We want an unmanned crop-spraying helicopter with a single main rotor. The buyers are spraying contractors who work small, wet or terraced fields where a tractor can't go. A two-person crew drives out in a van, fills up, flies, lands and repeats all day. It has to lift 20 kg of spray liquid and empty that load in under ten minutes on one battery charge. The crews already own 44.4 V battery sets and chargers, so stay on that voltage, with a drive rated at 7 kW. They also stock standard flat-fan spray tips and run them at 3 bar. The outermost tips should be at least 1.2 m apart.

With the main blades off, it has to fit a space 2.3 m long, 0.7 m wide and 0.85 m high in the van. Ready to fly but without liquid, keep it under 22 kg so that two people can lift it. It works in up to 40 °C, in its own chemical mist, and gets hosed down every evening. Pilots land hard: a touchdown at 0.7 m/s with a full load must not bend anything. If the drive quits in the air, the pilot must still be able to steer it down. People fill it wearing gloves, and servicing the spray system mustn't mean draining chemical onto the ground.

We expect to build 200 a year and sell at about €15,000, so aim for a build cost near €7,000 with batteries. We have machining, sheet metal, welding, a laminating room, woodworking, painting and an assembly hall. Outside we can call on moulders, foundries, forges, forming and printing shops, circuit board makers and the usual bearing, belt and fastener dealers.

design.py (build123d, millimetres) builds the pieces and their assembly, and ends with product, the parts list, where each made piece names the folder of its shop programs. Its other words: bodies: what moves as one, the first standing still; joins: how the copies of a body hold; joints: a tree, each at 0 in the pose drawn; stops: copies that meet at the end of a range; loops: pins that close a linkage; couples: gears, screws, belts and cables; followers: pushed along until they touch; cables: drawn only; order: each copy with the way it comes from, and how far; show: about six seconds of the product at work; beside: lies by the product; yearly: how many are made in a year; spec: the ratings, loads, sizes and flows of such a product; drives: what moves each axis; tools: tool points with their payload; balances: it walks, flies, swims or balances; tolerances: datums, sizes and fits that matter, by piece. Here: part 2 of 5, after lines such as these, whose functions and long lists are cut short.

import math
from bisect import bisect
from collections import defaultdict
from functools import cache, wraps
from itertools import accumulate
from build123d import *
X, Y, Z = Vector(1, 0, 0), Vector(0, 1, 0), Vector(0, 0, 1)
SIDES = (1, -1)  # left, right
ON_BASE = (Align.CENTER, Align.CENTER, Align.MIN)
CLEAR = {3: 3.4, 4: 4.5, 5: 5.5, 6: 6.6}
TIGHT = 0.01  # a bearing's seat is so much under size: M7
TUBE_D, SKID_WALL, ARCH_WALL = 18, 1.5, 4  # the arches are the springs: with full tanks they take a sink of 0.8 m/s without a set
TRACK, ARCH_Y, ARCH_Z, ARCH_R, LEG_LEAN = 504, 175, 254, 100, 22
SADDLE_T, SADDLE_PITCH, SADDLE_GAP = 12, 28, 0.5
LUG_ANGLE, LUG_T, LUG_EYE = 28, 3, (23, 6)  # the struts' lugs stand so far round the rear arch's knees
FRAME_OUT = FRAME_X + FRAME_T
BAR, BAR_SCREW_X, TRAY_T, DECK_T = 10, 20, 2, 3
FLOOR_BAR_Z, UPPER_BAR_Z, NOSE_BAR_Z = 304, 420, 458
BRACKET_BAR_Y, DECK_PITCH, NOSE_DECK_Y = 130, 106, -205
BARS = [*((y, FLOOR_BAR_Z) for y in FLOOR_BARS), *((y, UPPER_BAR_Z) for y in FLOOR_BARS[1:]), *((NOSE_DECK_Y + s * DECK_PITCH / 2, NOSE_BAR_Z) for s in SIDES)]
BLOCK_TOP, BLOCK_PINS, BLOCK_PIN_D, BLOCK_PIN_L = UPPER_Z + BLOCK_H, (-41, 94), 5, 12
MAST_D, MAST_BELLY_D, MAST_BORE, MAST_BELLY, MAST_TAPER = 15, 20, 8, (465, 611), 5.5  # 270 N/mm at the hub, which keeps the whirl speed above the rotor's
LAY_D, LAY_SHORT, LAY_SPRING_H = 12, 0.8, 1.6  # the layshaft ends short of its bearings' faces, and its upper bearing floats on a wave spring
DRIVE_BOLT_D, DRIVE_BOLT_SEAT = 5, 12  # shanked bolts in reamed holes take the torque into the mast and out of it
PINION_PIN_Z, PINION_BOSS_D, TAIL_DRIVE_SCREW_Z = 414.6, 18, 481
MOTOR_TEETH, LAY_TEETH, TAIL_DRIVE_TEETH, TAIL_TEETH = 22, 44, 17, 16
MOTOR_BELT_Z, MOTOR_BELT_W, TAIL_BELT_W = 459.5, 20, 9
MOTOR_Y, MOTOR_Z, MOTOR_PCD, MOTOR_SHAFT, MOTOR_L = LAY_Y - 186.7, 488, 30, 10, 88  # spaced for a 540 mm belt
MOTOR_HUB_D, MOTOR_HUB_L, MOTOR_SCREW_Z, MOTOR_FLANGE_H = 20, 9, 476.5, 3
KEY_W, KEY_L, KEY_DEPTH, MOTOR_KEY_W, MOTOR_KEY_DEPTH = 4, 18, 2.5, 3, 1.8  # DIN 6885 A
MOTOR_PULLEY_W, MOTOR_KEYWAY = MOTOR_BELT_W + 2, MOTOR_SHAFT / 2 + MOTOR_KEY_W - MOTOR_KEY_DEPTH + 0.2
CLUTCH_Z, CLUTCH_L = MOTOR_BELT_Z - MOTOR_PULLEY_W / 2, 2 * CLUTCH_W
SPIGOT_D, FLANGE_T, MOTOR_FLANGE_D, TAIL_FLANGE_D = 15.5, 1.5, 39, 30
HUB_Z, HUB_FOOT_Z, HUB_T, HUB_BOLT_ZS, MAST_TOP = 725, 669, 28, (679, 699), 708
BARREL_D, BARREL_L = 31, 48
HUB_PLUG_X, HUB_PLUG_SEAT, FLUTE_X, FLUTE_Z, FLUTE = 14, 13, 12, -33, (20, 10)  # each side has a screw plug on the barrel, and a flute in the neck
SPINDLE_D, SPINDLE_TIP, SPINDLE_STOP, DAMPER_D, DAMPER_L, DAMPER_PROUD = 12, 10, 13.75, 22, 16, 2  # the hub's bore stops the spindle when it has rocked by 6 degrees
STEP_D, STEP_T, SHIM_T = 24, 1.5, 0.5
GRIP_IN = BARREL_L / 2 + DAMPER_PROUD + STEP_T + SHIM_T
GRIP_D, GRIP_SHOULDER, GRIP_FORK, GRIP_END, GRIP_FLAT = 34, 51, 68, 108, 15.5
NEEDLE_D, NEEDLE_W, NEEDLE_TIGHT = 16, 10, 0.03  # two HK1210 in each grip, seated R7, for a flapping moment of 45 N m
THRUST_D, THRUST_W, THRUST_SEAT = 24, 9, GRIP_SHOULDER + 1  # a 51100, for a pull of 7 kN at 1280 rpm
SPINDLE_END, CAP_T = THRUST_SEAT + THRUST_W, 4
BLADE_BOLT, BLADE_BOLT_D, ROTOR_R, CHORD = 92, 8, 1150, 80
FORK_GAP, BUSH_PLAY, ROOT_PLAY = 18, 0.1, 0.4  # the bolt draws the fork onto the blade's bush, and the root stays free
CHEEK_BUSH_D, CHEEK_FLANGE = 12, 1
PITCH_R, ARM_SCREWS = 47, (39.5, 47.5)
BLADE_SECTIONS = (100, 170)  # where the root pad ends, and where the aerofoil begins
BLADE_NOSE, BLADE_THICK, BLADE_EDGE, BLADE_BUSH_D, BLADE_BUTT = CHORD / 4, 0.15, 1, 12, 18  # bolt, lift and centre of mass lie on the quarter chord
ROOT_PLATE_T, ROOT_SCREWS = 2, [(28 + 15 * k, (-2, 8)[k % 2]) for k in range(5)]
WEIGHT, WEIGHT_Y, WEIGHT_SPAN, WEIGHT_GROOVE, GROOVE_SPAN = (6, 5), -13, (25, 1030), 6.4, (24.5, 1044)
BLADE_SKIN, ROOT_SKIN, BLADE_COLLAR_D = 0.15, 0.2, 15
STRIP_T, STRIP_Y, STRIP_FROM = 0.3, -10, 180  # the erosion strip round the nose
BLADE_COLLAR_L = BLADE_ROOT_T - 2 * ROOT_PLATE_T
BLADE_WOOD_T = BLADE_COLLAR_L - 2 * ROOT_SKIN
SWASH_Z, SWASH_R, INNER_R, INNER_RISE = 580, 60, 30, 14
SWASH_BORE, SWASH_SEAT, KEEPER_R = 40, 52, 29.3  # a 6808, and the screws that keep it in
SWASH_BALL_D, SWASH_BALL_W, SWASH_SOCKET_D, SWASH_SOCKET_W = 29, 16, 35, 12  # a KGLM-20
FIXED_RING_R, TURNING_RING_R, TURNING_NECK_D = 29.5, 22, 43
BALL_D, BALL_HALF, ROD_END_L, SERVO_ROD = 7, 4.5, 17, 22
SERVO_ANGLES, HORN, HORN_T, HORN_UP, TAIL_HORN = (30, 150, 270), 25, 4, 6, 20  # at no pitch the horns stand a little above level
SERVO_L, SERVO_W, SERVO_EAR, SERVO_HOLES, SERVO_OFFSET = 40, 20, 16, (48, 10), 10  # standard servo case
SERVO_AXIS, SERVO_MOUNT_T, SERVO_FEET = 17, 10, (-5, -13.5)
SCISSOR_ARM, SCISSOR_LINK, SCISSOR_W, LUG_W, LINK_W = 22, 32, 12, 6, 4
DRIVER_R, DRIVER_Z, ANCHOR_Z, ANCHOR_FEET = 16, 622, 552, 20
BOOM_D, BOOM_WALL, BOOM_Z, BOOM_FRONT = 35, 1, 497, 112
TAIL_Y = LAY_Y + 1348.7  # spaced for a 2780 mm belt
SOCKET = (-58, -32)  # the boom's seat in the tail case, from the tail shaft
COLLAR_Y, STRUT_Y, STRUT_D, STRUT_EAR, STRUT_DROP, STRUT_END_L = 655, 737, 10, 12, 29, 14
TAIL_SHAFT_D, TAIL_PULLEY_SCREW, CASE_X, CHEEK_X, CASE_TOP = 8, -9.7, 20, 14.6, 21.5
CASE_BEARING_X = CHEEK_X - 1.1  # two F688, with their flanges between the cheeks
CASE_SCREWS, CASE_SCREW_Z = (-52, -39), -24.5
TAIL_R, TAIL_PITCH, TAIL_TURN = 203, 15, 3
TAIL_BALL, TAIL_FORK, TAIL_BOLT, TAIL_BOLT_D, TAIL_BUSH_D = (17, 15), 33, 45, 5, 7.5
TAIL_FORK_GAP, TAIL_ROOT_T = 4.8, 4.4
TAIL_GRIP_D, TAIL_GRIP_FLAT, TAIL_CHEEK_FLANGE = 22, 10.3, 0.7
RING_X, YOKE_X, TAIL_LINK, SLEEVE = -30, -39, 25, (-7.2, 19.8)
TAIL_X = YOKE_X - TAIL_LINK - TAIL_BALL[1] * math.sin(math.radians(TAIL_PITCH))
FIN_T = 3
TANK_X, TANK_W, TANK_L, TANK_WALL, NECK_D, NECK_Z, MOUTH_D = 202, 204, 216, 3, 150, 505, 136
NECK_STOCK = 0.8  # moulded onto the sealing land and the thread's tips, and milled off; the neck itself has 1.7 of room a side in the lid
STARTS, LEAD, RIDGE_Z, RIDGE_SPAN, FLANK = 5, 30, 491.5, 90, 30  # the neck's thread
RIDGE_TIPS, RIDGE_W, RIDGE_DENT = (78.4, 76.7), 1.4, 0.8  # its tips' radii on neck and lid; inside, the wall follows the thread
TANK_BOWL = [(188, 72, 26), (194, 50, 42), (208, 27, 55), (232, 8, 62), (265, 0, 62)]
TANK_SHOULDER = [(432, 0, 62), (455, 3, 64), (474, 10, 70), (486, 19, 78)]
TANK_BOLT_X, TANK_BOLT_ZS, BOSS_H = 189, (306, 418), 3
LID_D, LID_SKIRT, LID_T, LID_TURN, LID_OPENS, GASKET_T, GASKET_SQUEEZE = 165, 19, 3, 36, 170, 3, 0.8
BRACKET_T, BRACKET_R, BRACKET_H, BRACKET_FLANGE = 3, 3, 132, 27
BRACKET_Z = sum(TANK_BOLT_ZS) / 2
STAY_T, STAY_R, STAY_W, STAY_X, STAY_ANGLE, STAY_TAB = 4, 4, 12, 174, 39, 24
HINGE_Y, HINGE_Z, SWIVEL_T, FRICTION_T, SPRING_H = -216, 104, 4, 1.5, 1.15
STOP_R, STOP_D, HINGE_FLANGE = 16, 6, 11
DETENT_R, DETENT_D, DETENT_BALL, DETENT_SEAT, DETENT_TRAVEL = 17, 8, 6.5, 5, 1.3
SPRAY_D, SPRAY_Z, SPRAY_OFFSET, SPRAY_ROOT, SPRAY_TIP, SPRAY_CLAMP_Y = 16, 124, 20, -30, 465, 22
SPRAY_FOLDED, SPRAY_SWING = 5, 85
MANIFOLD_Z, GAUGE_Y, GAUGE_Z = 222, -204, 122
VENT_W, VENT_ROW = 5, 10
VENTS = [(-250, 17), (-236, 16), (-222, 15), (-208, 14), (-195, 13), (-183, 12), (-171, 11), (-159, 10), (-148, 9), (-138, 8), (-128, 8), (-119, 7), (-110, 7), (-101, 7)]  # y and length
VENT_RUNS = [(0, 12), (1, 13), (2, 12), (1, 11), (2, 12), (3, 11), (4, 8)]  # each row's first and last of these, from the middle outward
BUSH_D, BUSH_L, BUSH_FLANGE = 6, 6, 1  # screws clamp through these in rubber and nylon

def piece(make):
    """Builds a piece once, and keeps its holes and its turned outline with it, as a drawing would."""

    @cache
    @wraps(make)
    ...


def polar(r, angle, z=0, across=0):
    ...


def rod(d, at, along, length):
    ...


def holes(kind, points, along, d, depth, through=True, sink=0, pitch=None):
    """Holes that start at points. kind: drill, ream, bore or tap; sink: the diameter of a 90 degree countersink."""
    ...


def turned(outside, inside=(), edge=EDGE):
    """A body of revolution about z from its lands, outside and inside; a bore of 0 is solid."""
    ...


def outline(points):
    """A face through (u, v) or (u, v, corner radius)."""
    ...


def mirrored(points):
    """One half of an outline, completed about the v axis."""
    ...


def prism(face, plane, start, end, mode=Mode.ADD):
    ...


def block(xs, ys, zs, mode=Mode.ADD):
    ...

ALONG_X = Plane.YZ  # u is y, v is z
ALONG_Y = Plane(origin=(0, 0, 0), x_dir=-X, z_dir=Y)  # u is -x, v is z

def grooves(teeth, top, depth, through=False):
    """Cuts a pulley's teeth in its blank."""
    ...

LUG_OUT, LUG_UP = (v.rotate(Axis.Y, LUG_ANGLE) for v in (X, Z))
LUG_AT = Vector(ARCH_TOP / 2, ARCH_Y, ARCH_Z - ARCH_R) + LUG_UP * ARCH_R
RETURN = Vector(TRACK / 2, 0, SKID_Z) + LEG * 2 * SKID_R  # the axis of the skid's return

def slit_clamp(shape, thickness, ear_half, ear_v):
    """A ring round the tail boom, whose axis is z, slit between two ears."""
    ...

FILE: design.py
def flanged_pulley(teeth, belt_w, bore, below, above, screw):
    """z = 0 is the belt's middle. One flange is turned on it; the other is pressed onto the spigot above."""
    half = belt_w / 2 + 1
    with BuildPart() as pulley:
        turned([*below, (TAIL_FLANGE_D, -half - FLANGE_T, half), *above], [(bore + 0.03, below[0][1], above[-1][2])])  # the flange closes the bore by 0.02
        grooves(teeth, half, 2 * half)
        d, z = screw
        holes("tap", [(below[-1][0] / 2, 0, z)], -X, d, (below[-1][0] - bore) / 2 + 0.6)
    return pulley.part


@piece
def make_motor_pulley():
    """z = 0 is the belt's middle, and a flange is pressed on at each end. A key takes the torque; the set screw only keeps it in place."""
    half = MOTOR_PULLEY_W / 2
    ends = (-half - MOTOR_HUB_L, half + MOTOR_FLANGE_H)
    with BuildPart() as pulley:
        turned([(MOTOR_HUB_D, ends[0], -half), (MOTOR_FLANGE_D, -half, half), (MOTOR_HUB_D, half, ends[1])], [(MOTOR_SHAFT + 0.02, *ends)])
        grooves(MOTOR_TEETH, half, 2 * half, through=True)
        block((0, MOTOR_KEYWAY), (-MOTOR_KEY_W / 2, MOTOR_KEY_W / 2), ends, Mode.SUBTRACT)
        holes("tap", [(-MOTOR_HUB_D / 2, 0, MOTOR_BELT_Z - MOTOR_SCREW_Z)], X, 4, (MOTOR_HUB_D - MOTOR_SHAFT) / 2 + 0.6)
    return pulley.part


@piece
def make_tail_drive_pulley():
    foot = CLUTCH_Z + CLUTCH_L - BOOM_Z
    return flanged_pulley(TAIL_DRIVE_TEETH, TAIL_BELT_W, LAY_D, [(SPIGOT_D, foot, foot + 3), (22, foot + 3, -7)], [(SPIGOT_D, 5.5, BLOCK_TOP - 6 - BOOM_Z)], (4, TAIL_DRIVE_SCREW_Z - BOOM_Z))


@piece
def make_tail_pulley():
    end = CASE_BEARING_X - 0.03
    return flanged_pulley(TAIL_TEETH, TAIL_BELT_W, TAIL_SHAFT_D, [(10.5, -end, -12.4), (18, -12.4, -7)], [(SPIGOT_D, 5.5, 9), (10.5, 9, end)], (3, TAIL_PULLEY_SCREW))


def flange(d, spigot, high):
    with BuildPart() as ring:
        turned([(d, 0, FLANGE_T), (spigot + 3.5, FLANGE_T, high)], [(spigot - 0.05, 0, high)])
    return ring.part


@piece
def make_motor_flange():
    return flange(MOTOR_FLANGE_D, MOTOR_HUB_D, MOTOR_FLANGE_H)


@piece
def make_tail_flange():
    return flange(TAIL_FLANGE_D, SPIGOT_D, 3.5)


# ---------------------------------------------------------------- swashplate


@piece
def make_servo_mount():
    """The servo's ears lie on z = 0; v is up from its foot."""
    half, low = SERVO_HOLES[0] / 2 + 5, SERVO_AXIS - SERVO_W / 2 - 0.3
    gap, top = SERVO_L / 2 + 0.5, SERVO_AXIS + SERVO_W / 2
    with BuildPart() as mount:
        prism(outline(mirrored([(half, 0, 1), (half, top, 2), (gap, top), (gap, low)])), Plane.XY, -SERVO_MOUNT_T, 0)
        for s in SIDES:
            add(rod(4.2, (s * (gap - 1.3), low + 1.3, 0), -Z, SERVO_MOUNT_T), mode=Mode.SUBTRACT)  # relief for the case's corners
        holes("tap", [(a * SERVO_HOLES[0] / 2, SERVO_AXIS + b * SERVO_HOLES[1] / 2, 0) for a in SIDES for b in SIDES], -Z, 3, SERVO_MOUNT_T)
        holes("drill", [(u, low, -SERVO_MOUNT_T / 2) for u in SERVO_FEET], -Y, CLEAR[3], low, sink=6.9)
    return mount.part


@piece
def make_fixed_ring():
    arm, end = 4, SWASH_R - BALL_HALF
    with BuildSketch() as shape:
        Circle(FIXED_RING_R)
        for angle in SERVO_ANGLES:
            add(Rot(Z=angle) * outline([(0, -7), (end, -arm, 1), (end, arm, 1), (0, 7)]))
        add(outline([(0, 0), (13, 0), (BALL_HALF + 7, SWASH_R + 4, 2), (BALL_HALF, SWASH_R + 4, 2), (BALL_HALF, 45), (0, 24)]))
        fillet([v for v in shape.vertices() if abs(math.hypot(v.X, v.Y) - FIXED_RING_R) < 0.01 and v.Y != 0 and abs(v.X) > 0.01], 4)
        Circle(SWASH_SEAT / 2 - 1.5, mode=Mode.SUBTRACT)
    with BuildPart() as ring:
        prism(shape.sketch, Plane.XY, -5, 3.5)
        holes("bore", [(0, 0, 3.5)], -Z, SWASH_SEAT - TIGHT, 7, through=False)
        holes("tap", [polar(KEEPER_R, angle, 3.5) for angle in SERVO_ANGLES], -Z, 3, 8.5)
        for angle in SERVO_ANGLES:
            holes("tap", [polar(end, angle)], -polar(1, angle), 3, 8.5, through=False)
        holes("tap", [(BALL_HALF, SWASH_R, 0)], X, 3, 7.2)
    return ring.part


INNER_LUGS = (0, 90, 180)  # pitch link, driver, pitch link


@piece
def make_turning_ring():
    low, high, half = INNER_RISE - 4, INNER_RISE + 4, SWASH_SOCKET_W / 2
    with BuildSketch() as shape:
        Circle(TURNING_RING_R)
        for angle in INNER_LUGS:
            add(Rot(Z=angle) * outline([(0, BALL_HALF), (INNER_R + 4, BALL_HALF, 2), (INNER_R + 4, BALL_HALF + 7, 2), (0, BALL_HALF + 7)]))
        fillet([v for v in shape.vertices() if abs(math.hypot(v.X, v.Y) - TURNING_RING_R) < 0.01 and abs(v.Y) > 0.01], 3.2)
    with BuildPart() as ring:
        turned([(SWASH_BORE - 0.03, -half, 3.5), (TURNING_NECK_D, 3.5, low), (74, low, high)], [(SWASH_SOCKET_D - 0.03, -half, half), (SWASH_SOCKET_D - 2, half, half + 2.5), (SWASH_SOCKET_D + 1, half + 2.5, high)])  # bonded in a 6808, pressed round a KGLM-20
        prism(shape.sketch, Plane.XY, -half - 1, high, Mode.INTERSECT)
        for angle in INNER_LUGS:
            holes("tap", [polar(INNER_R, angle, INNER_RISE, BALL_HALF)], polar(1, angle + 90), 3, 7)
    return ring.part


@piece
def make_driver_collar():
    """Clamped to the mast; the driver's arm swings on its lug, on +y."""
    with BuildPart() as collar:
        prism(outline(mirrored([(7, -19, 1.5), (7, -9, 3), (11.5, -5, 9), (11.5, 7, 9), (LUG_W / 2, 11.5, 0), (LUG_W / 2, DRIVER_R + 3.5)])), Plane.XY, -4, 4)
        holes("ream", [(0, 0, 4)], -Z, MAST_D, 8)
        block((-1.25, 1.25), (-20, 0), (-4, 4), Mode.SUBTRACT)
        holes("ream", [(LUG_W / 2, DRIVER_R, 0)], -X, 3.03, LUG_W)
        holes("drill", [(7, -14.5, 0)], -X, CLEAR[3], 5.75)
        holes("tap", [(-7, -14.5, 0)], X, 3, 5.75)
    return collar.part


@piece
def make_scissor_anchor():
    """Bridges the layshaft's end, and keeps the fixed ring from turning; v is up from the block."""
    top = ANCHOR_Z - BLOCK_TOP
    with BuildPart() as anchor:
        prism(outline(mirrored([(0, 9), (8, 9, 3), (12.5, 0), (ANCHOR_FEET + 4, 0), (ANCHOR_FEET + 4, 5, 1), (16, 5), (11, 16, 4), (LUG_W / 2, 22, 4), (LUG_W / 2, top + 3.5)])[1:]), Plane.XY, -3.5, 3.5)
        holes("drill", [(s * ANCHOR_FEET, 5, 0) for s in SIDES], -Y, CLEAR[3], 5)
        holes("ream", [(LUG_W / 2, top, 0)], -X, 3.03, LUG_W)
    return anchor.part


SCISSOR_FORKS = [(6.5, -4, LUG_W + 0.1), (11, SCISSOR_ARM + 4, LINK_W + 0.1)]  # root, open end, gap


@piece
def make_scissor_arm():
    with BuildPart() as arm:
        with BuildSketch(Plane.XY.offset(-SCISSOR_W / 2)):
            with Locations((SCISSOR_ARM / 2, 0)):
                SlotCenterToCenter(SCISSOR_ARM, 7)
        extrude(amount=SCISSOR_W)
        for root, end, gap in SCISSOR_FORKS:
            block(sorted((root, end)), (-4, 4), (-gap / 2, gap / 2), Mode.SUBTRACT)
        holes("ream", [(x, 0, SCISSOR_W / 2) for x in (0, SCISSOR_ARM)], -Z, 2.98, SCISSOR_W)
    return arm.part


def ball_link(length, thickness, pin, heel):
    """A hinge eye at the origin, and the seat of a spherical bearing at length."""
    with BuildSketch() as shape:
        with Locations((length / 2, 0)):
            SlotCenterToCenter(length, 2 * heel)
        with Locations((length, 0)):
            Circle(6)
        fillet([v for v in shape.vertices() if abs(abs(v.Y) - heel) < 0.01 and v.X > length / 2], 4)
    with BuildPart() as link:
        prism(shape.sketch, Plane.XY, -thickness / 2, thickness / 2)
        holes("ream", [(0, 0, thickness / 2)], -Z, pin + 0.03, thickness)
        holes("ream", [(length, 0, thickness / 2)], -Z, 8.97, thickness)
    return link.part


@piece
def make_scissor_link():
    return ball_link(SCISSOR_LINK, LINK_W, 3, 3)


# ---------------------------------------------------------------- rotor head


@piece
def make_hub():
    """The spindle's axis is y, through the origin."""
    foot, half, r = HUB_FOOT_Z - HUB_Z, HUB_T / 2, BARREL_D / 2
    with BuildSketch() as neck:
        add(outline(mirrored([(11.5, foot, 1), (r, -16, 30), (r, 0)])))
        Circle(r)
    with BuildPart() as hub:
        prism(neck.sketch, ALONG_Y, -half, half)
        add(rod(BARREL_D, -Y * BARREL_L / 2, Y, BARREL_L))
        holes("drill", [(0, BARREL_L / 2, 0)], -Y, SPINDLE_STOP, BARREL_L)
        holes("socket", [(0, 0, foot)], Z, MAST_D + 0.02, MAST_TOP - HUB_FOOT_Z + 1, through=False)
        for s in SIDES:
            holes("bore", [(0, s * BARREL_L / 2, 0)], -s * Y, DAMPER_D, DAMPER_L, through=False)
            add([rod(14, (0, s * half, z - HUB_Z), -s * Y, half - DRIVE_BOLT_SEAT) for z in HUB_BOLT_ZS], mode=Mode.SUBTRACT)  # room for a socket
            add(rod(HUB_PLUG_SEAT, s * X * HUB_PLUG_X, s * X, r), mode=Mode.SUBTRACT)
            holes("tap", [s * X * HUB_PLUG_X], -s * X, 6, HUB_PLUG_X - SPINDLE_D / 2)
            with BuildSketch(ALONG_X.offset(s * FLUTE_X)), Locations((0, FLUTE_Z)):
                SlotOverall(*FLUTE, rotation=90)
            extrude(amount=s * r, mode=Mode.SUBTRACT)
        holes("ream", [(0, DRIVE_BOLT_SEAT, z - HUB_Z) for z in HUB_BOLT_ZS], -Y, DRIVE_BOLT_D + 0.01, 2 * DRIVE_BOLT_SEAT)
    return hub.part


@piece
def make_spindle():
    """12 h6."""
    end, step = SPINDLE_END - 0.1, GRIP_SHOULDER + 0.3
    with BuildPart() as spindle:
        turned([(SPINDLE_TIP - 0.01, -end, -step), (SPINDLE_D, -step, step), (SPINDLE_TIP - 0.01, step, end)])
        for s in SIDES:
            holes("tap", [(0, 0, s * end)], -s * Z, 6, 14, through=False)
    return spindle.part


@piece
def make_damper():
    """90 Shore A."""
    return plain_tube(DAMPER_D + 0.08, (DAMPER_D - SPINDLE_D) / 2 + 0.08, DAMPER_L + DAMPER_PROUD)


@piece
def make_step_washer():
    """Its flat face lies on the damper, its step on the grip's PTFE shim."""
    with BuildPart() as washer:
        turned([(STEP_D, 0, 1), (20, 1, STEP_T)], [(SPINDLE_D + 0.1, 0, STEP_T)], edge=0)
    return washer.part


@piece
def make_cap_washer():
    """Hardened; it backs a thrust bearing on the spindle, or a boom hinge's spring."""
    with BuildPart() as washer:
        turned([(22, 0, CAP_T)], [(6.2, 0, CAP_T)], edge=0)
    return washer.part


@piece
def make_end_washer():
    """Clamps a layshaft bearing's inner ring"""
    with BuildPart() as washer:
        turned([(15.6, 0, 2)], [(6.2, 0, 2)], edge=0)
    return washer.part


@piece
def make_grip():
    """z runs out along the blade from the mast's axis; the blade's bolt lies along y, the pitch arm on +x."""
    gap = FORK_GAP / 2
    with BuildPart() as grip:
        turned([(28, GRIP_IN, GRIP_IN + 5, GRIP_D), (GRIP_D, GRIP_IN + 5, BLADE_BOLT + 8), (GRIP_D, BLADE_BOLT + 8, GRIP_END, 30)], [(NEEDLE_D - NEEDLE_TIGHT, GRIP_IN, GRIP_SHOULDER), (14, GRIP_SHOULDER, THRUST_SEAT), (THRUST_D + 0.2, THRUST_SEAT, GRIP_END)])  # two HK1210 and a 51100
        prism(outline([(-gap, GRIP_FORK, 4), (gap, GRIP_FORK, 4), (gap, GRIP_END + 1), (-gap, GRIP_END + 1)]), ALONG_X, -20, 20, Mode.SUBTRACT)
        for s in SIDES:
            block((-20, 20), sorted((s * GRIP_FLAT, s * 20)), (GRIP_FORK + 4, GRIP_END + 1), Mode.SUBTRACT)
        block((GRIP_FLAT, 20), (-20, 20), (0, GRIP_SHOULDER + 2), Mode.SUBTRACT)
        holes("ream", [(0, GRIP_FLAT, BLADE_BOLT)], -Y, CHEEK_BUSH_D - 0.02, 2 * GRIP_FLAT)
        holes("tap", [(GRIP_FLAT, 0, s) for s in ARM_SCREWS], -X, 3, GRIP_FLAT - NEEDLE_D / 2 + 0.3)
    return grip.part


def cheek_bush(bolt, d, reach, flange_t):
    """Pressed into a fork's cheek once the bearings are in. It fills their bore, flush with the fork's gap, so that the bolt is in close shear."""
    with BuildPart() as bush:
        turned([(d + 0.01, -reach, 0), (round(1.25 * d), 0, flange_t)], [(bolt + 0.03, -reach, flange_t)], edge=0.2)
    return bush.part


@piece
def make_cheek_bush():
    return cheek_bush(BLADE_BOLT_D, CHEEK_BUSH_D, GRIP_FLAT - FORK_GAP / 2, CHEEK_FLANGE)


@piece
def make_pitch_arm():
    """u is out from the spindle, v along it."""
    foot, toe = GRIP_FLAT, GRIP_FLAT + 5
    with BuildPart() as arm:
        prism(outline([(foot, GRIP_IN, 1), (PITCH_R - 9, 13, 4), (PITCH_R - 4, BALL_HALF, 1), (PITCH_R + 4, BALL_HALF, 1), (PITCH_R + 4, 18, 6), (toe, ARM_SCREWS[0] - 4, 0), (toe, THRUST_SEAT, 2), (foot, THRUST_SEAT)]), Plane.XY, -5, 5)
        holes("drill", [(toe, s, 0) for s in ARM_SCREWS], -X, CLEAR[3], toe - foot)
        holes("tap", [(PITCH_R, BALL_HALF, 0)], Y, 3, 8.5, through=False)
    return arm.part


PITCH_LINK = math.hypot(PITCH_R - INNER_R, HUB_Z - SWASH_Z - INNER_RISE)
ROD_IN = 7  # how far a rod is screwed into its rod end


@piece
def make_pitch_rod():
    """M3 at both ends."""
    with BuildPart() as pitch_rod:
        Cylinder(1.5, round(PITCH_LINK - 2 * (ROD_END_L - ROD_IN)), align=ON_BASE)
    return pitch_rod.part


def aerofoil(f):
    """Half the thickness of a symmetric section, in chords, at the fraction f of the chord."""
    return 5 * BLADE_THICK * (0.2969 * math.sqrt(f) - 0.126 * f - 0.3516 * f**2 + 0.2843 * f**3 - 0.1036 * f**4)


def blade_half(f):
    """Thickest near the nose, which keeps the wood's own mass forward."""
    return CHORD * aerofoil(f) * (1 - 0.55 * f) + BLADE_EDGE / 2


def blade_plan(layer=0.0):
    """The root's outline, which widens until it clears the aerofoil; or that of a layer on it."""
    nose, tail, tip, (pad, foil) = -BLADE_NOSE - 0.5, CHORD - BLADE_NOSE + 0.5, ROTOR_R - BLADE_BOLT + 1, BLADE_SECTIONS
    butt, back = -BLADE_BUTT - layer, BLADE_NOSE + layer
    return outline([(butt, nose - layer, 17 + layer), (tip, nose - layer), (tip, tail + layer), (foil + 60, tail + layer), (pad, back, 60), (butt, back, 17 + layer)])


def blade_form(layer=0.0):
    """The wood's aerofoil, or the outside of a layer on it."""
    spots = [(k / 14) ** 2 for k in range(15)]

    def section(x, half):
        top, low = ([Vector(x, (CHORD + 2 * layer) * f - BLADE_NOSE - layer, s * half(f)) for f in spots] for s in SIDES)
        curve = lambda points: Edge.make_spline(points, parameters=list(range(len(points))))
        return Wire([curve(top), Edge.make_line(top[-1], low[-1]), curve(low[::-1]), Edge.make_line(low[0], top[0])])

    pad, foil = (lambda f: (BLADE_COLLAR_L if layer else BLADE_WOOD_T) / 2), (lambda f: blade_half(f) + layer)
    return Solid.make_loft([section(-BLADE_BUTT - 2, pad), section(BLADE_SECTIONS[0], pad), section(BLADE_SECTIONS[1], foil), section(ROTOR_R - BLADE_BOLT + layer, foil)], ruled=True)


def blade_body(layer=0.0):
    with BuildPart(mode=Mode.PRIVATE) as body:
        add(blade_form(layer))
        prism(blade_plan(layer), Plane.XY, -10, 10, Mode.INTERSECT)
    return body.part


def root_holes(thickness):
    holes("drill", [(0, 0, thickness / 2)], -Z, BLADE_COLLAR_D, thickness)
    holes("drill", [(x, y, thickness / 2) for x, y in ROOT_SCREWS], -Z, 4.1, thickness)


def weight_groove(mode):
    with BuildSketch(mode=Mode.PRIVATE) as slot, Locations((sum(GROOVE_SPAN) / 2, WEIGHT_Y)):
        SlotCenterToCenter(GROOVE_SPAN[1] - GROOVE_SPAN[0], WEIGHT_GROOVE)
    prism(slot.sketch, Plane.XY, -WEIGHT[1] / 2, BLADE_WOOD_T, mode)


@piece
def make_main_blade():
    """The bolt is at the origin, the leading edge on -y."""
    with BuildPart() as blade:
        add(blade_body())
        root_holes(BLADE_WOOD_T)
        weight_groove(Mode.SUBTRACT)
    return blade.part


@piece
def make_nose_weight():
    """Bonded in from between the root plates to the tip."""
    with BuildPart() as weight:
        block(WEIGHT_SPAN, (WEIGHT_Y - WEIGHT[0] / 2, WEIGHT_Y + WEIGHT[0] / 2), (-WEIGHT[1] / 2, WEIGHT[1] / 2))
    return weight.part


@cache
def make_nose_filling():
    """Shuts the weight in, flush with the aerofoil. Shot in the pocket at its tip matches a pair of blades in mass and moment."""
    with BuildPart() as filling:
        add(blade_form())
        weight_groove(Mode.INTERSECT)
        add(make_nose_weight(), mode=Mode.SUBTRACT)
    return filling.part


@cache
def make_blade_skin():
    """Glass cloth, laid wet all round the wood and its weight. It keeps the water out, and is the root plates' glue line."""
    with BuildPart() as laminate:
        add(blade_body(BLADE_SKIN))
        add(blade_body(), mode=Mode.SUBTRACT)
        root_holes(BLADE_COLLAR_L)
    return laminate.part


@cache
def make_erosion_strip():
    """Takes the wear of spray and dust at the nose, and is renewed."""
    with BuildPart() as strip:
        add(blade_form(BLADE_SKIN + STRIP_T))
        add(blade_form(BLADE_SKIN), mode=Mode.SUBTRACT)
        block((STRIP_FROM, ROTOR_R - BLADE_BOLT), (-CHORD, STRIP_Y), (-10, 10), Mode.INTERSECT)
    return strip.part


@piece
def make_root_plate():
    """One is bedded in the wet skin on each face of a blade's root, and both are bolted through."""
    pad = BLADE_SECTIONS[0]
    with BuildSketch() as plate:
        add(outline([(-BLADE_BUTT, -BLADE_NOSE, 17), (pad, -BLADE_NOSE, 4), (pad, BLADE_NOSE, 4), (-BLADE_BUTT, BLADE_NOSE, 17)]))
    with BuildPart() as cheek:
        extrude(plate.sketch, ROOT_PLATE_T)
        holes("drill", [Z * ROOT_PLATE_T], -Z, BLADE_BUSH_D, ROOT_PLATE_T)
        holes("drill", [(x, y, ROOT_PLATE_T) for x, y in ROOT_SCREWS], -Z, 4.1, ROOT_PLATE_T)
    return cheek.part


@piece
def make_blade_bush():
    """The root plates stop on its collar, so that neither wood nor glue sets the root's thickness."""
    end, collar = (FORK_GAP - BUSH_PLAY) / 2, BLADE_COLLAR_L / 2
    with BuildPart() as bush:
        turned([(BLADE_BUSH_D - 0.05, -end, -collar), (BLADE_COLLAR_D - 0.1, -collar, collar), (BLADE_BUSH_D - 0.05, collar, end)], [(BLADE_BOLT_D + 0.05, -end, end)], edge=0.2)
    return bush.part


# ---------------------------------------------------------------- tail

BOOM_L = TAIL_Y + SOCKET[1] - BOOM_FRONT


def plain_tube(d, wall, length):
    with BuildPart() as tube:
        with BuildSketch():
            Circle(d / 2)
            Circle(d / 2 - wall, mode=Mode.SUBTRACT)
        extrude(amount=length)
    return tube.part


@piece
def make_tail_boom():
    return plain_tube(BOOM_D, BOOM_WALL, BOOM_L)


@piece
def make_boom_collar():
    with BuildPart() as collar:
        turned([(47, 0, 12), (41, 12, 20), (47, 20, 32)], [(BOOM_D + 0.1, 0, 32)], edge=1)
    return collar.part


@piece
def make_strut_clamp():
    top = BOOM_D / 2 + 6.5
    with BuildPart() as clamp:
        slit_clamp([(STRUT_EAR, -STRUT_DROP - 6, 3), (STRUT_EAR, -19, 4), (21.5, -9, 16), (21.5, 12, 16), (17, top, 2)], 14, STRUT_EAR, -STRUT_DROP)
        holes("drill", [(-STRUT_EAR, -STRUT_DROP, 0)], X, CLEAR[4], STRUT_EAR - 1.5)
        holes("tap", [(s * 12.5, top, 0) for s in SIDES], -Y, 3, 7, through=False)
    return clamp.part


@piece
def make_puck_plate():
    with BuildPart() as plate:
        with BuildSketch():
            RectangleRounded(52, 60, 14)
            with Locations(*[(s * 12.5, 0) for s in SIDES]):
                Circle(CLEAR[3] / 2, mode=Mode.SUBTRACT)
        extrude(amount=TRAY_T)
    return plate.part


EYE_T = BUSH_L
STRUT_TOP = Vector(STRUT_EAR + EYE_T / 2, STRUT_Y, BOOM_Z - STRUT_DROP)
STRUT_FOOT = LUG_AT + Y * LUG_EYE[0] + LUG_UP * LUG_EYE[1] + LUG_OUT * (LUG_T + EYE_T) / 2
STRUT_SPAN = STRUT_FOOT - STRUT_TOP
STRUT_L = round(STRUT_SPAN.length - 2 * STRUT_END_L - 0.6)


@piece
def make_strut():
    return plain_tube(STRUT_D, 1, STRUT_L)


def strut_eye(bolt):
    """Its bolt lies along z; the strut leaves along x, splayed toward +z."""
    way = X.rotate(Axis.Y, STRUT_SPAN.get_angle(bolt) - 90)
    with BuildPart() as end:
        with BuildSketch(Plane.XY.offset(-EYE_T / 2)):
            with Locations((7, 0)):
                SlotCenterToCenter(14, 12)
        extrude(amount=EYE_T)
        add(rod(STRUT_D + 3.6, way * (STRUT_END_L - 1), way, 25))
        add(rod(STRUT_D + 0.2, way * STRUT_END_L, way, 25), mode=Mode.SUBTRACT)
        add(rod(BUSH_D + 0.2, -Z * EYE_T, Z, 2 * EYE_T), mode=Mode.SUBTRACT)
    return end.part


@piece
def make_collar_bush():
    """Its flange lies on z = 0"""
    with BuildPart() as bush:
        turned([(BUSH_D, -BUSH_L, 0), (10, 0, BUSH_FLANGE)], [(4.2, -BUSH_L, BUSH_FLANGE)], edge=0)
    return bush.part


@piece
def make_strut_head():
    return strut_eye(X)


@piece
def make_strut_foot():
    return strut_eye(LUG_OUT)


TAIL_SERVO_Y = -4 - SERVO_EAR  # the tail servo's ears, from the tail shaft
TAIL_FOOT_HOLES = [(RING_X + SERVO_OFFSET - u, TAIL_SERVO_Y - SERVO_MOUNT_T / 2) for u in SERVO_FEET]


@piece
def make_tail_case():
    """The tail shaft's axis is x; the boom comes from -y."""
    low, front = CASE_SCREW_Z - 4, SOCKET[0]
    with BuildPart() as case:
        prism(outline([(front, low, 2), (SOCKET[1] - 2, low, 3), (SOCKET[1] + 8, -19.5, 9), (-12, -19.5, 12), (13, -11, 10), (13, 11, 10), (-16, CASE_TOP, 8), (front, CASE_TOP, 2)]), ALONG_X, -CASE_X, CASE_X)
        holes("bore", [(0, front, 0)], Y, BOOM_D, SOCKET[1] - front, through=False)
        add(rod(32, (0, front, 0), Y, -front - 10), mode=Mode.SUBTRACT)
        prism(outline(mirrored([(CHEEK_X, -17, 5.5), (CHEEK_X, 20)])), Plane.XY, -30, 30, Mode.SUBTRACT)
        block((-1.5, 1.5), (front, SOCKET[1] + 8), (-30, 0), Mode.SUBTRACT)
        holes("ream", [(CASE_X, 0, 0)], -X, 16 - TIGHT, 2 * CASE_X)  # two F688 bearings, in line
        holes("drill", [(CASE_X, y, CASE_SCREW_Z) for y in CASE_SCREWS], -X, CLEAR[3], CASE_X - 1.5)
        holes("tap", [(-CASE_X, y, CASE_SCREW_Z) for y in CASE_SCREWS], X, 3, CASE_X - 1.5)
        for x, y in TAIL_FOOT_HOLES:
            holes("tap", [(x, y, CASE_TOP)], -Z, 3, 8 if abs(x) < 8 else 6.5, through=abs(x) < 8)
    return case.part


@piece
def make_fin():
    """u is aft from the tail shaft, v is up."""
    with BuildPart() as fin:
        with BuildSketch():
            add(outline([(-60, 27, 6), (6, 27, 6), (14, -20, 40), (106, -332, 8), (72, -332, 8), (-60, -34, 20)]))
            with Locations(*[(y, CASE_SCREW_Z) for y in CASE_SCREWS]):
                Circle(CLEAR[3] / 2, mode=Mode.SUBTRACT)
        extrude(amount=FIN_T)
    return fin.part


TAIL_SHAFT = (TAIL_X - 8, CASE_BEARING_X + 5)


@piece
def make_tail_shaft():
    """8 h6, with flats for the set screws of hub and pulley."""
    with BuildPart() as shaft:
        turned([(TAIL_SHAFT_D, *TAIL_SHAFT)])
        for z in (TAIL_X, TAIL_PULLEY_SCREW):
            block((TAIL_SHAFT_D / 2 - 0.6, TAIL_SHAFT_D), (-4, 4), (z - 2.5, z + 2.5), Mode.SUBTRACT)
    return shaft.part


TAIL_BEARINGS, TAIL_THRUST = (9, 25.5), 20  # two 688, and between them an F8-16M that bears 3.4 kN at rest; blade and grip pull with 1.5 kN
TAIL_JOURNAL_D, TAIL_BEARING_D = 8, 16
TAIL_JOURNAL = TAIL_BEARINGS[1] + 5.1  # the screw seats on the journal, and leaves the grip 0.1 of end float


@piece
def make_tail_hub():
    """The blades' axis is z, the shaft's is y."""
    near, end = TAIL_BEARINGS[0], TAIL_JOURNAL
    with BuildPart() as hub:
        turned([(TAIL_JOURNAL_D, -end, -near), (10, -near, -7.5), (15, -7.5, 7.5), (10, 7.5, near), (TAIL_JOURNAL_D, near, end)], edge=0.2)  # h6
        holes("ream", [(0, 7.5, 0)], -Y, TAIL_SHAFT_D + 0.01, 15)
        holes("tap", [(7.5, 0, 0)], -X, 3, 3.9)
        for s in SIDES:
            holes("tap", [(0, 0, s * end)], -s * Z, 5, 10.5, through=False)
    return hub.part


@piece
def make_tail_grip():
    """z runs out along the blade; its bolt lies along y, its link ball on +x."""
    gap, flat, end, r = TAIL_FORK_GAP / 2, TAIL_BALL[1] - BALL_HALF, TAIL_BOLT + 7, TAIL_GRIP_D / 2 + 1
    near, web = TAIL_BEARINGS[0], TAIL_JOURNAL_D + 1
    with BuildPart() as grip:
        turned([(TAIL_GRIP_D, near, end)], [(TAIL_BEARING_D - TIGHT, near, near + 5), (13, near + 5, near + 5.4), (web, near + 5.4, TAIL_THRUST), (TAIL_BEARING_D + 0.02, TAIL_THRUST, end)])  # the outer 688 slides, so that the pull stays on the thrust bearing
        prism(outline([(-gap, TAIL_FORK, 1), (gap, TAIL_FORK, 1), (gap, end + 1), (-gap, end + 1)]), ALONG_X, -r, r, Mode.SUBTRACT)
        for s in SIDES:
            block((-r, r), sorted((s * TAIL_GRIP_FLAT, s * r)), (TAIL_BOLT - 6, end + 1), Mode.SUBTRACT)
        block((flat, r), (-r, r), (near - 1, TAIL_BALL[0] + 5), Mode.SUBTRACT)
        holes("ream", [(0, TAIL_GRIP_FLAT, TAIL_BOLT)], -Y, TAIL_BUSH_D - 0.02, 2 * TAIL_GRIP_FLAT)
        holes("tap", [(flat, 0, TAIL_BALL[0])], -X, 3, flat - web / 2 + 0.4)
    return grip.part


@piece
def make_tail_cheek_bush():
    return cheek_bush(TAIL_BOLT_D, TAIL_BUSH_D, TAIL_GRIP_FLAT - TAIL_FORK_GAP / 2, TAIL_CHEEK_FLANGE)

@piece
def make_tail_blade():
    """In the grip's frame: the leading edge is on +x, the cambered back on -y. A pair gives 49 N at 6,130 rpm; the peak torque asks for 32."""
    rows = [(TAIL_BOLT + 8, 7, -7, 2, 2), (67, 12, -17, 2.6, 1.4), (90, 16, -28, 3.3, 0), (120, 15, -27, 3, 0), (160, 13, -22, 2.4, 0), (190, 10, -16, 1.8, 0), (TAIL_R, 7, -11, 1.2, 0)]  # radius, nose, tail, rise of back and belly
    sections = []
    for r, nose, tail, back, belly in rows:
        upper, lower = ([(nose - (nose - tail) * f, s * max(2 * rise * aerofoil(f) / BLADE_THICK, 0.55), r) for f in (0.04, 0.15, 0.3, 0.55, 0.8, 1)] for s, rise in ((1, belly), (-1, back)))
        points = upper[::-1] + [(nose, 0, r)] + lower
        sections.append(Wire([Edge.make_spline(points, parameters=list(range(13))), Edge.make_line(points[-1], points[0])]))
    with BuildPart() as blade:
        add(Solid.make_loft(sections))
        prism(outline(mirrored([(9, TAIL_BOLT - 9, 8.5), (9, TAIL_BOLT + 14, 3)])), ALONG_Y, -TAIL_ROOT_T / 2, TAIL_ROOT_T / 2)
        add(rod(TAIL_BUSH_D + 0.2, (0, -4, TAIL_BOLT), Y, 8), mode=Mode.SUBTRACT)
    return blade.part


TAIL_BUSH_L = TAIL_FORK_GAP - BUSH_PLAY


@piece
def make_tail_bush():
    """Spreads the bolt's load in a tail blade's root, and stands proud of it, so that the fork clamps steel."""
    with BuildPart() as bush:
        turned([(TAIL_BUSH_D, 0, TAIL_BUSH_L)], [(TAIL_BOLT_D + 0.05, 0, TAIL_BUSH_L)], edge=0)
    return bush.part


@piece
def make_pitch_sleeve():
    """Slides on the tail shaft, and is long enough not to cock under the horn's pin."""
    (start, end), yoke = SLEEVE, RING_X - YOKE_X + 3
    with BuildPart() as sleeve:
        turned([(12.5, start, -2.5), (10.01, -2.5, yoke), (10.01, yoke, yoke + 1, 9.9), (9.9, yoke + 1, end)], [(TAIL_SHAFT_D + 0.07, start, end)], edge=0.2)  # the yoke closes the bore by 0.02
    return sleeve.part


TAIL_LINK_W, YOKE_PIN_T = 3, round(TAIL_BALL[1] * math.cos(math.radians(TAIL_PITCH)), 1)


@piece
def make_pitch_yoke():
    """z = 0 is the plane of its pins, +z is toward the rotor."""
    r, t = TAIL_BALL[0], YOKE_PIN_T
    with BuildSketch() as shape:
        Circle(7.5)
        for angle in (0, 180):
            add(Rot(Z=angle) * outline([(0, -4), (r - 4, t - 4.5, 4), (r + 2.8, t - 4.5, 1), (r + 2.8, t + 4.5, 1), (r - 8, t + 4.5, 4), (-4, 4)]))
        for angle in (0, 180):
            add(Rot(Z=angle) * outline([(r - 4.5, t - 1.55, 1.3), (r + 5, t - 1.55), (r + 5, t + 1.55), (r - 4.5, t + 1.55, 1.3)]), mode=Mode.SUBTRACT)
    with BuildPart() as yoke:
        prism(shape.sketch, Plane.XY, -3, 3)
        add(rod(12.5, (0, 0, -3), -Z, RING_X - YOKE_X - 5.5))
        holes("ream", [(0, 0, YOKE_X - RING_X + 2.5)], Z, 9.97, RING_X - YOKE_X + 0.5)
        for s in SIDES:
            holes("ream", [(s * r, s * (t + 4.5), 0)], -s * Y, 1.98, 9)
    return yoke.part


HORN_PIN_V = CASE_TOP + SERVO_AXIS - TAIL_HORN


@piece
def make_pitch_ring():
    """Its lug, on +v, carries the pin that runs in the servo horn's slot."""
    with BuildSketch() as shape:
        Circle(11.5)
        add(outline([(-3, 0), (3, 0), (3, HORN_PIN_V + 4, 1), (-3, HORN_PIN_V + 4, 1)]))
        fillet([v for v in shape.vertices() if abs(abs(v.X) - 3) < 0.01 and v.Y < 12], 3.2)
        Circle(8, mode=Mode.SUBTRACT)
    with BuildPart() as ring:
        prism(shape.sketch, Plane.XY, -3.8, 3.8)
        holes("bore", [(0, 0, 3.8)], -Z, 19.03, 6.3, through=False)  # a 6800 is bonded in
        holes("tap", [(3, HORN_PIN_V, 0)], -X, 3, 6)
    return ring.part


@piece
def make_tail_link():
    return ball_link(TAIL_LINK, TAIL_LINK_W, 2, 2.5)


# ---------------------------------------------------------------- tanks


def tank_body(wall=0.0):
    """The jug's outside, or the room within a wall."""

    def sections(rows, lip):
        out = []
        for k, (z, inset, r) in enumerate(rows):
            a, b = rows[max(k - 1, 0)], rows[min(k + 1, len(rows) - 1)]
            slope = 0 if inset == 0 else (b[1] - a[1]) / (b[0] - a[0])
            if k == lip:
                z, inset = z - math.copysign(wall, slope), inset + wall * (math.hypot(1, slope) - abs(slope))
            else:
                z, inset = z - wall * slope / math.hypot(1, slope), inset + wall / math.hypot(1, slope)
            w, l = TANK_W / 2 - inset, TANK_L / 2 - inset
            out.append(Pos(Z=z) * outline([(sx * w, sy * l, r - inset + rows[k][1]) for sx, sy in ((1, 1), (-1, 1), (-1, -1), (1, -1))]).outer_wire())
        return out

    bowl, shoulder = sections(TANK_BOWL, 0), sections(TANK_SHOULDER, len(TANK_SHOULDER) - 1)
    top, r, lip = TANK_SHOULDER[-1][0] - wall, NECK_D / 2, NECK_Z + NECK_STOCK - wall
    foot = [(r + 1.5, top - 2), (r + 1.5, top), (r - wall, top, wall + 1)] if wall else [(r, top - 2)]
    neck = Solid.revolve(Plane.XZ * outline([(0, top - 2), *foot, (r - wall, lip, max(3 - wall, 1)), (0, lip)]), 360, Axis.Z)
    return Solid.make_loft(bowl).fuse(Solid.make_loft([bowl[-1], shoulder[0]]), Solid.make_loft(shoulder), neck).clean()


def flank(depth):
    return depth * math.tan(math.radians(FLANK))


def ridges(stock, tip=RIDGE_TIPS[0]):
    """The starts of the neck's right-hand thread; each runs out at both ends."""
    sections, high = [], RIDGE_TIPS[0] - NECK_D / 2 + 0.3
    for k in range(19):
        r, angle = tip - (high + stock) * (max(abs(k - 9) - 7, 0) / 2) ** 2, RIDGE_SPAN * k / 18
        sections.append(Wire.make_polygon([polar(r - deep, angle, RIDGE_Z + LEAD * angle / 360 + s * (RIDGE_W / 2 + flank(deep))) for deep, s in ((-stock, 1), (-stock, -1), (high, -1), (high, 1))]))
    ridge = Solid.make_loft(sections)
    return [Rot(Z=360 * k / STARTS) * ridge for k in range(STARTS)]


def tank_outside(stock=0):
    """The thread's tips are moulded with stock, and milled to size."""
    return tank_body().fuse(*ridges(stock))


TANK_BOLTS = [Vector(TANK_BOLT_X - TANK_X, s * TANK_L / 2, z) for s in SIDES for z in TANK_BOLT_ZS]


@piece
def make_tank():
    """10.6 litres up to the rim of its neck, whose milled land presses on the gasket."""
    with BuildPart() as tank:
        add(tank_outside())
        add(tank_body(TANK_WALL), mode=Mode.SUBTRACT)
        add(ridges(0, NECK_D / 2 - TANK_WALL + RIDGE_DENT), mode=Mode.SUBTRACT)
        add([rod(MOUTH_D, Z * (NECK_Z + 1), -Z, 10), rod(LID_D, Z * NECK_Z, Z, 2 * NECK_STOCK)], mode=Mode.SUBTRACT)
        holes("drill", [Z * TANK_BOWL[0][0]], Z, 14, TANK_WALL + 0.5)
        for bolt in TANK_BOLTS:
            holes("drill", [bolt], -Y * math.copysign(1, bolt.Y), 10, TANK_WALL + 0.5)
    return tank.part


LID_RIM, LID_BORE, LID_CROWN, HANDLE_H, HANDLE_W = LID_D / 2 - 1.5, 79, 7.5, 58, 12
LID_RELIEF, LID_GROOVE_W, GASKET_R = (-10, -GASKET_T), 2.2, 67
LID_RIBS, HANDLE_RIBS = 12, (30, 64)  # the handle's cross ribs lean so far from upright
LID_Z = NECK_Z + GASKET_T - GASKET_SQUEEZE
LID_GROOVE_Z = RIDGE_Z - LID_Z + LEAD * LID_TURN / 360 + (LID_GROOVE_W - RIDGE_W) / 2 + flank(LID_BORE - RIDGE_TIPS[0]) - 0.05  # on +x, where it bears under a ridge


def handle_outline(inset, foot=2):
    return outline(mirrored([(70 - inset, foot), (54 - 0.8 * inset, HANDLE_H - inset, 16 - 0.75 * inset)]))


def lid_moulding():
    """It lies on its gasket at z = 0. Two slides form the handle, whose section is an I."""
    skirt = [(RIDGE_TIPS[1], 0), (RIDGE_TIPS[1] + 0.2, -LID_SKIRT), (LID_RIM + 0.3, -LID_SKIRT), (LID_RIM, 1), (LID_RIM - 2, LID_T)]
    rib = Solid.make_loft([Wire.make_rect(w, w + 1, Plane((LID_RIM, 0, z))) for w, z in ((3.2, -LID_SKIRT), (2.4, 0))])
    cross_rib = Solid.make_loft([Wire.make_rect(w, 2 * LID_D, ALONG_Y.offset(y)) for w, y in ((1.9, 0), (1.6, HANDLE_W / 2))])
    with BuildPart() as bays:
        extrude(ALONG_Y.offset(HANDLE_W / 2) * (handle_outline(2.2, 0) - handle_outline(9.8, -1)), HANDLE_W / 2 - 1.2, dir=-Y, taper=1.5)
        add([Rot(Y=s * lean) * cross_rib for lean in HANDLE_RIBS for s in SIDES], mode=Mode.SUBTRACT)
    with BuildPart() as half:
        extrude(ALONG_Y * (handle_outline(0) - handle_outline(12, 0)), HANDLE_W / 2, dir=Y, taper=1.5)
        add(bays.part, mode=Mode.SUBTRACT)
    with BuildPart() as lid:
        revolve(Face(Wire.make_polygon([(r, 0, z) for r, z in ((4, LID_CROWN - LID_T), (7, LID_CROWN - LID_T), (GASKET_R - 1, 0.8), (GASKET_R, 0), *skirt, (7, LID_CROWN), (4, LID_CROWN))])), Axis.Z)
        add([Rot(Z=360 * (k + 0.5) / LID_RIBS) * rib for k in range(LID_RIBS)] + [half.part, mirror(half.part, Plane.XZ, mode=Mode.PRIVATE)])
    return lid.part


@piece
def make_lid():
    """Its thread is too deep to strip off a core, and is cut after moulding"""
    deep, start = LID_BORE - RIDGE_TIPS[1] + 0.3, -LID_SKIRT - 2.5
    section = lambda z: Wire.make_polygon([polar(LID_BORE - d, 360 * (z - LID_GROOVE_Z) / LEAD, z + s * (LID_GROOVE_W / 2 + flank(d))) for d, s in ((0, 1), (0, -1), (deep, -1), (deep, 1))])
    groove = Solid.make_loft([section(start + k * (LID_RELIEF[0] + 2.5 - start) / 28) for k in range(29)])
    with BuildPart() as lid:
        add(lid_moulding())
        add(rod(2 * LID_BORE + 0.2, Z * LID_RELIEF[0], Z, LID_RELIEF[1] - LID_RELIEF[0]), mode=Mode.SUBTRACT)
        add([Rot(Z=360 * k / STARTS) * groove for k in range(STARTS)], mode=Mode.SUBTRACT)
    return lid.part


@piece
def make_lid_gasket():
    """Closed-cell foam, pressed into the lid."""
    return plain_tube(2 * RIDGE_TIPS[1] + 0.2, RIDGE_TIPS[1] + 0.1 - GASKET_R, GASKET_T)


BRACKET_BEND = BRACKET_R + BRACKET_T
BRACKET_WEB_Y = TANK_L / 2 + BOSS_H


def bracket_web():
    """u is out from the frame's face, v is up from the bracket's middle."""
    h, bolt, post_u, bar = BRACKET_H / 2, TANK_BOLT_X - FRAME_OUT, 134, 7
    ear = TANK_BOLT_ZS[1] - BRACKET_Z
    left, right, top = BRACKET_BEND + 9, post_u - bar / 2, ear - 8
    with BuildSketch() as web:
        upper = [(post_u + bar / 2, ear - 9, 3), (bolt + 7, ear - 7, 5), (bolt + 7, ear + 7, 5), (post_u - 6, ear + 7, 6), (post_u - 16, ear - 1, 10), (left + 14, ear - 1, 10), (left, h, 3), (BRACKET_BEND, h)]
        add(outline([*upper, *((u, -v, *r) for u, v, *r in reversed(upper))]))
        mid, slope = (left + right) / 2, 2 * top / (right - left)
        du, dv = bar / 2 * math.hypot(1, slope) / slope, bar / 2 * math.hypot(1, slope)
        for s in SIDES:
            add(outline([(mid, s * dv, 2), (right - du, s * top, 2), (left + du, s * top, 2)]), mode=Mode.SUBTRACT)
            edge = right if s > 0 else left
            add(outline([(mid + s * du, 0, 2), (edge, top - dv, 2), (edge, dv - top, 2)]), mode=Mode.SUBTRACT)
        with Locations(*[(bolt, s * ear) for s in SIDES]):
            Circle(CLEAR[5] / 2, mode=Mode.SUBTRACT)
    return web.sketch


def bracket_flange():
    """u is along the frame, from the web's tank side."""
    h = BRACKET_H / 2
    with BuildSketch() as foot:
        add(outline([(BRACKET_BEND, -h), (BRACKET_FLANGE, -h, 4), (BRACKET_FLANGE, h, 4), (BRACKET_BEND, h)]))
        with Locations(*[(BRACKET_BAR_Y - BRACKET_WEB_Y, s * (UPPER_BAR_Z - BRACKET_Z)) for s in SIDES]):
            Circle(CLEAR[4] / 2, mode=Mode.SUBTRACT)
    return foot.sketch


@piece
def make_tank_bracket():
    """The web lies on z = 0, the flange on x = 0."""
    with BuildSketch() as bend:
        with Locations((-BRACKET_BEND, BRACKET_BEND)):
            Circle(BRACKET_BEND)
            Circle(BRACKET_R, mode=Mode.SUBTRACT)
        add(outline([(0, 0), (-BRACKET_BEND, 0), (-BRACKET_BEND, BRACKET_BEND), (0, BRACKET_BEND)]), mode=Mode.INTERSECT)
    with BuildPart() as bracket:
        prism(bracket_web(), Plane.XY, 0, BRACKET_T)
        prism(bend.sketch, ALONG_Y, -BRACKET_H / 2, BRACKET_H / 2)
        prism(bracket_flange(), Plane(origin=(0, 0, 0), x_dir=Z, z_dir=-X), -BRACKET_T, 0)
    return bracket.part


STAY_BEND, STAY_FOOT = STAY_R + STAY_T, BARS[3]
STAY_L = (STAY_X - FRAME_OUT) / math.cos(math.radians(STAY_ANGLE))  # between the corners of its two folds
STAY_FOLDS = (90 - STAY_ANGLE, STAY_ANGLE)  # at the frame, and at the tank
STAY_SETBACKS = [STAY_BEND * math.tan(math.radians(a / 2)) for a in STAY_FOLDS]
STAY_CORNER = Vector(FRAME_OUT, BRACKET_WEB_Y + BRACKET_T + STAY_L * math.sin(math.radians(STAY_ANGLE)), STAY_FOOT[1])
STAY_EARS = [z - STAY_FOOT[1] for z in TANK_BOLT_ZS]
# each tab's fold, its height above the foot's screw, its width, and its hole's place and size
STAY_TABS = [(0, 0, 2 * STAY_W, STAY_FOOT[0] - STAY_CORNER.Y, CLEAR[4]), *((1, v, STAY_W + 4, TANK_BOLT_X - STAY_X, CLEAR[5]) for v in STAY_EARS)]


def stay_arms():
    """u runs from the frame to the tank, v is up."""
    (low, high), start, end = STAY_EARS, STAY_SETBACKS[0], STAY_L - STAY_SETBACKS[1]
    ear, knee, rise = STAY_W / 2 + 2, end - 14, (high - STAY_W / 2) / (end - start - 28)
    wide = STAY_W * math.hypot(1, rise)
    crotch = (knee - (high + ear - wide - low - STAY_W / 2) / rise, low + STAY_W / 2, 3)
    return outline([
        (start, -STAY_W), (start + 14, -STAY_W, 10), (start + 40, low - STAY_W / 2, 10), (knee - 10, low - STAY_W / 2, 10), (knee, low - ear, 10), (end, low - ear), (end, low + ear), (knee, low + ear, 10), (knee - 10, low + STAY_W / 2, 10), crotch,
        (knee + (wide - 2 * ear) / rise, high - ear, 6), (end, high - ear), (end, high + ear), (knee, high + ear, 10), (knee - (high + ear - STAY_W) / rise, STAY_W, 10), (start, STAY_W),
    ])


def stay_tab(fold, v, width, hole, d):
    """u runs away from its fold's corner."""
    with BuildSketch(mode=Mode.PRIVATE) as tab:
        add(outline([(STAY_SETBACKS[fold], v - width / 2), (STAY_TAB, v - width / 2, 5), (STAY_TAB, v + width / 2, 5), (STAY_SETBACKS[fold], v + width / 2)]))
        with Locations((hole, v)):
            Circle(d / 2, mode=Mode.SUBTRACT)
    return tab.sketch


@cache
def tank_stay():
    """Braces a tank's two rear bolts fore and aft, from the frame's last cross bar. The arms lie on z = 0."""
    with BuildPart() as stay:
        prism(stay_arms(), Plane.XY, 0, STAY_T)
        for fold, v, width, hole, d in STAY_TABS:
            way, corner = (-1, 1)[fold], X * STAY_L * fold
            root = corner - X * way * STAY_SETBACKS[fold]
            revolve(Face(Wire.make_polygon([root + (0, v + s * width / 2, z) for s, z in ((1, 0), (-1, 0), (-1, STAY_T), (1, STAY_T))])), Axis(root + Z * STAY_BEND, -way * Y), STAY_FOLDS[fold])
            along = (way * X).rotate(Axis.Y, -way * STAY_FOLDS[fold])
            prism(stay_tab(fold, v, width, hole, d), Plane(origin=corner, x_dir=along, z_dir=along.cross(Y)), *sorted((0, way * STAY_T)))
    return stay.part


@piece
def make_left_tank_stay():
    return mirror(tank_stay(), Plane.XZ)


@piece
def make_right_tank_stay():
    return tank_stay()


# ---------------------------------------------------------------- spray booms

HINGE_RISE, HINGE_SADDLE = HINGE_Z - RETURN.Z, 12  # from the axis of the skid's return to the hinge's face, and down to its nut
SPIGOT_H = FRICTION_T + SWIVEL_T + SPRING_H  # the bolt seats on the spigot, and a disc spring sets the friction


@piece
def make_hinge_base():
    """Sits astride the skid's return, whose axis is y."""
    with BuildPart() as base:
        turned([(24, 4, HINGE_RISE - HINGE_FLANGE), (46, HINGE_RISE - HINGE_FLANGE, HINGE_RISE), (11.95, HINGE_RISE, HINGE_RISE + SPIGOT_H)], [(6.2, 4, HINGE_RISE + SPIGOT_H)])
        add(rod(TUBE_D, -Y * 20, Y, 40), mode=Mode.SUBTRACT)
        holes("ream", [(0, -STOP_R, HINGE_RISE)], -Z, STOP_D - 0.02, HINGE_FLANGE)
        holes("ream", [(0, DETENT_R, HINGE_RISE)], -Z, DETENT_D - 0.02, HINGE_FLANGE)
    return base.part


@piece
def make_hinge_saddle():
    with BuildPart() as saddle:
        turned([(18, 5, HINGE_SADDLE)], [(6.2, 5, HINGE_SADDLE)])
        add(rod(TUBE_D, -Y * 20, Y, 40), mode=Mode.SUBTRACT)
    return saddle.part


@piece
def make_friction_washer():
    return plain_tube(24, 5.9, FRICTION_T)


CLAMP_BOLT_U = SPRAY_OFFSET - 14


@piece
def make_swivel():
    """Drawn with its tube along y, for the left boom; the stop pin ends its swing at both ends of the slot, and there a ball drops into a seat."""
    reach, disc = SPRAY_CLAMP_Y + 5, 23
    with BuildSketch() as shape:
        Circle(disc)
        add(outline([(0, -reach, 2), (SPRAY_OFFSET + 7, -reach, 4), (SPRAY_OFFSET + 7, reach, 4), (0, reach, 2)]))
        fillet([v for v in shape.vertices() if abs(abs(v.Y) - disc) < 0.01 and abs(v.X) < 0.01], 1.5)
        SlotArc(Edge.make_circle(STOP_R, start_angle=-90 + SPRAY_FOLDED + 0.7, end_angle=-90 + SPRAY_FOLDED + SPRAY_SWING - 0.7), STOP_D + 0.4, mode=Mode.SUBTRACT)
    with BuildPart() as swivel:
        extrude(shape.sketch, SWIVEL_T)
        holes("ream", [(0, 0, SWIVEL_T)], -Z, 12, SWIVEL_T)
        holes("drill", [polar(DETENT_R, 90 + SPRAY_FOLDED + a, SWIVEL_T) for a in (0, SPRAY_SWING)], -Z, DETENT_SEAT, SWIVEL_T)
        holes("tap", [(CLAMP_BOLT_U, s * SPRAY_CLAMP_Y, SWIVEL_T) for s in SIDES], -Z, 3, SWIVEL_T)
    return swivel.part


SPRAY_RISE = SPRAY_Z - HINGE_Z - FRICTION_T - SWIVEL_T
SPRAY_CLAMP_TOP = 6


@piece
def make_spray_clamp():
    """The tube's axis is z; one screw shuts the slit and holds the clamp down."""
    bolt = CLAMP_BOLT_U - SPRAY_OFFSET
    with BuildSketch() as shape:
        Circle(11)
        add(outline([(bolt - 4, -SPRAY_RISE, 1), (6, -SPRAY_RISE, 1), (6, 0), (0, SPRAY_CLAMP_TOP), (bolt - 4, SPRAY_CLAMP_TOP, 1)]))
        add(outline([(bolt - 5, -1.25), (0, -1.25), (0, 1.25), (bolt - 5, 1.25)]), mode=Mode.SUBTRACT)
    with BuildPart() as clamp:
        prism(shape.sketch, Plane.XY, -3.5, 3.5)
        holes("ream", [(0, 0, 3.5)], -Z, SPRAY_D, 7)
        holes("drill", [(bolt, SPRAY_CLAMP_TOP, 0)], -Y, CLEAR[3], SPRAY_CLAMP_TOP + SPRAY_RISE)
    return clamp.part


@piece
def make_spray_boom():
    """The tube itself carries the liquid."""
    return plain_tube(SPRAY_D, 1, SPRAY_TIP - SPRAY_ROOT)


@piece
def make_boom_inlet():
    """Barbed for 8 mm hose."""
    with BuildPart() as inlet:
        turned([(7.6, -19, -13, 9), (9, -13, -12), (8, -12, -3), (SPRAY_D, -3, 0), (SPRAY_D - 2.1, 0, 14)], [(5, -19, 14)])
    return inlet.part


MANIFOLD_PORT_Y = -192


@piece
def make_manifold():
    """Clamps under the front arch, whose axis is x. One inlet aft, three outlets and the gauge's port."""
    z, half, front, rear = MANIFOLD_Z - ARCH_Z, 15, GAUGE_Y + ARCH_Y - 10, SADDLE_PITCH / 2 + 6
    port_y = MANIFOLD_PORT_Y + ARCH_Y
    with BuildPart() as manifold:
        prism(outline([(front, z - 11, 3), (rear, z - 11, 3), (rear, -SADDLE_GAP), (-rear, -SADDLE_GAP), (-rear, z + 10, 4), (front, z + 10, 3)]), ALONG_X, -half, half)
        add(rod(TUBE_D, -X * half, X, 2 * half), mode=Mode.SUBTRACT)
        holes("tap", [(0, s * SADDLE_PITCH / 2, -SADDLE_GAP) for s in SIDES], -Z, 4, 11, through=False)
        holes("drill", [(0, rear, z)], -Y, 6, rear - front - 7, through=False)
        holes("drill", [(half, port_y, z)], -X, 5, 2 * half)
        holes("drill", [(-half, 2, z)], X, 5, half, through=False)
        for at, along in (((0, rear, z), -Y), ((half, port_y, z), -X), ((-half, port_y, z), X), ((-half, 2, z), X), ((0, GAUGE_Y + ARCH_Y, z - 11), Z)):
            holes("tap", [at], along, 10, 8.5, through=False, pitch=1)
    return manifold.part


# ---------------------------------------------------------------- covers


def vent_slots():
    """x, y and length of each slot of one half; the rows are staggered."""
    return [(VENT_ROW * (row + 0.5), *vent) for row, (first, last) in enumerate(VENT_RUNS) for vent in VENTS[first : last + 1 : 2]]
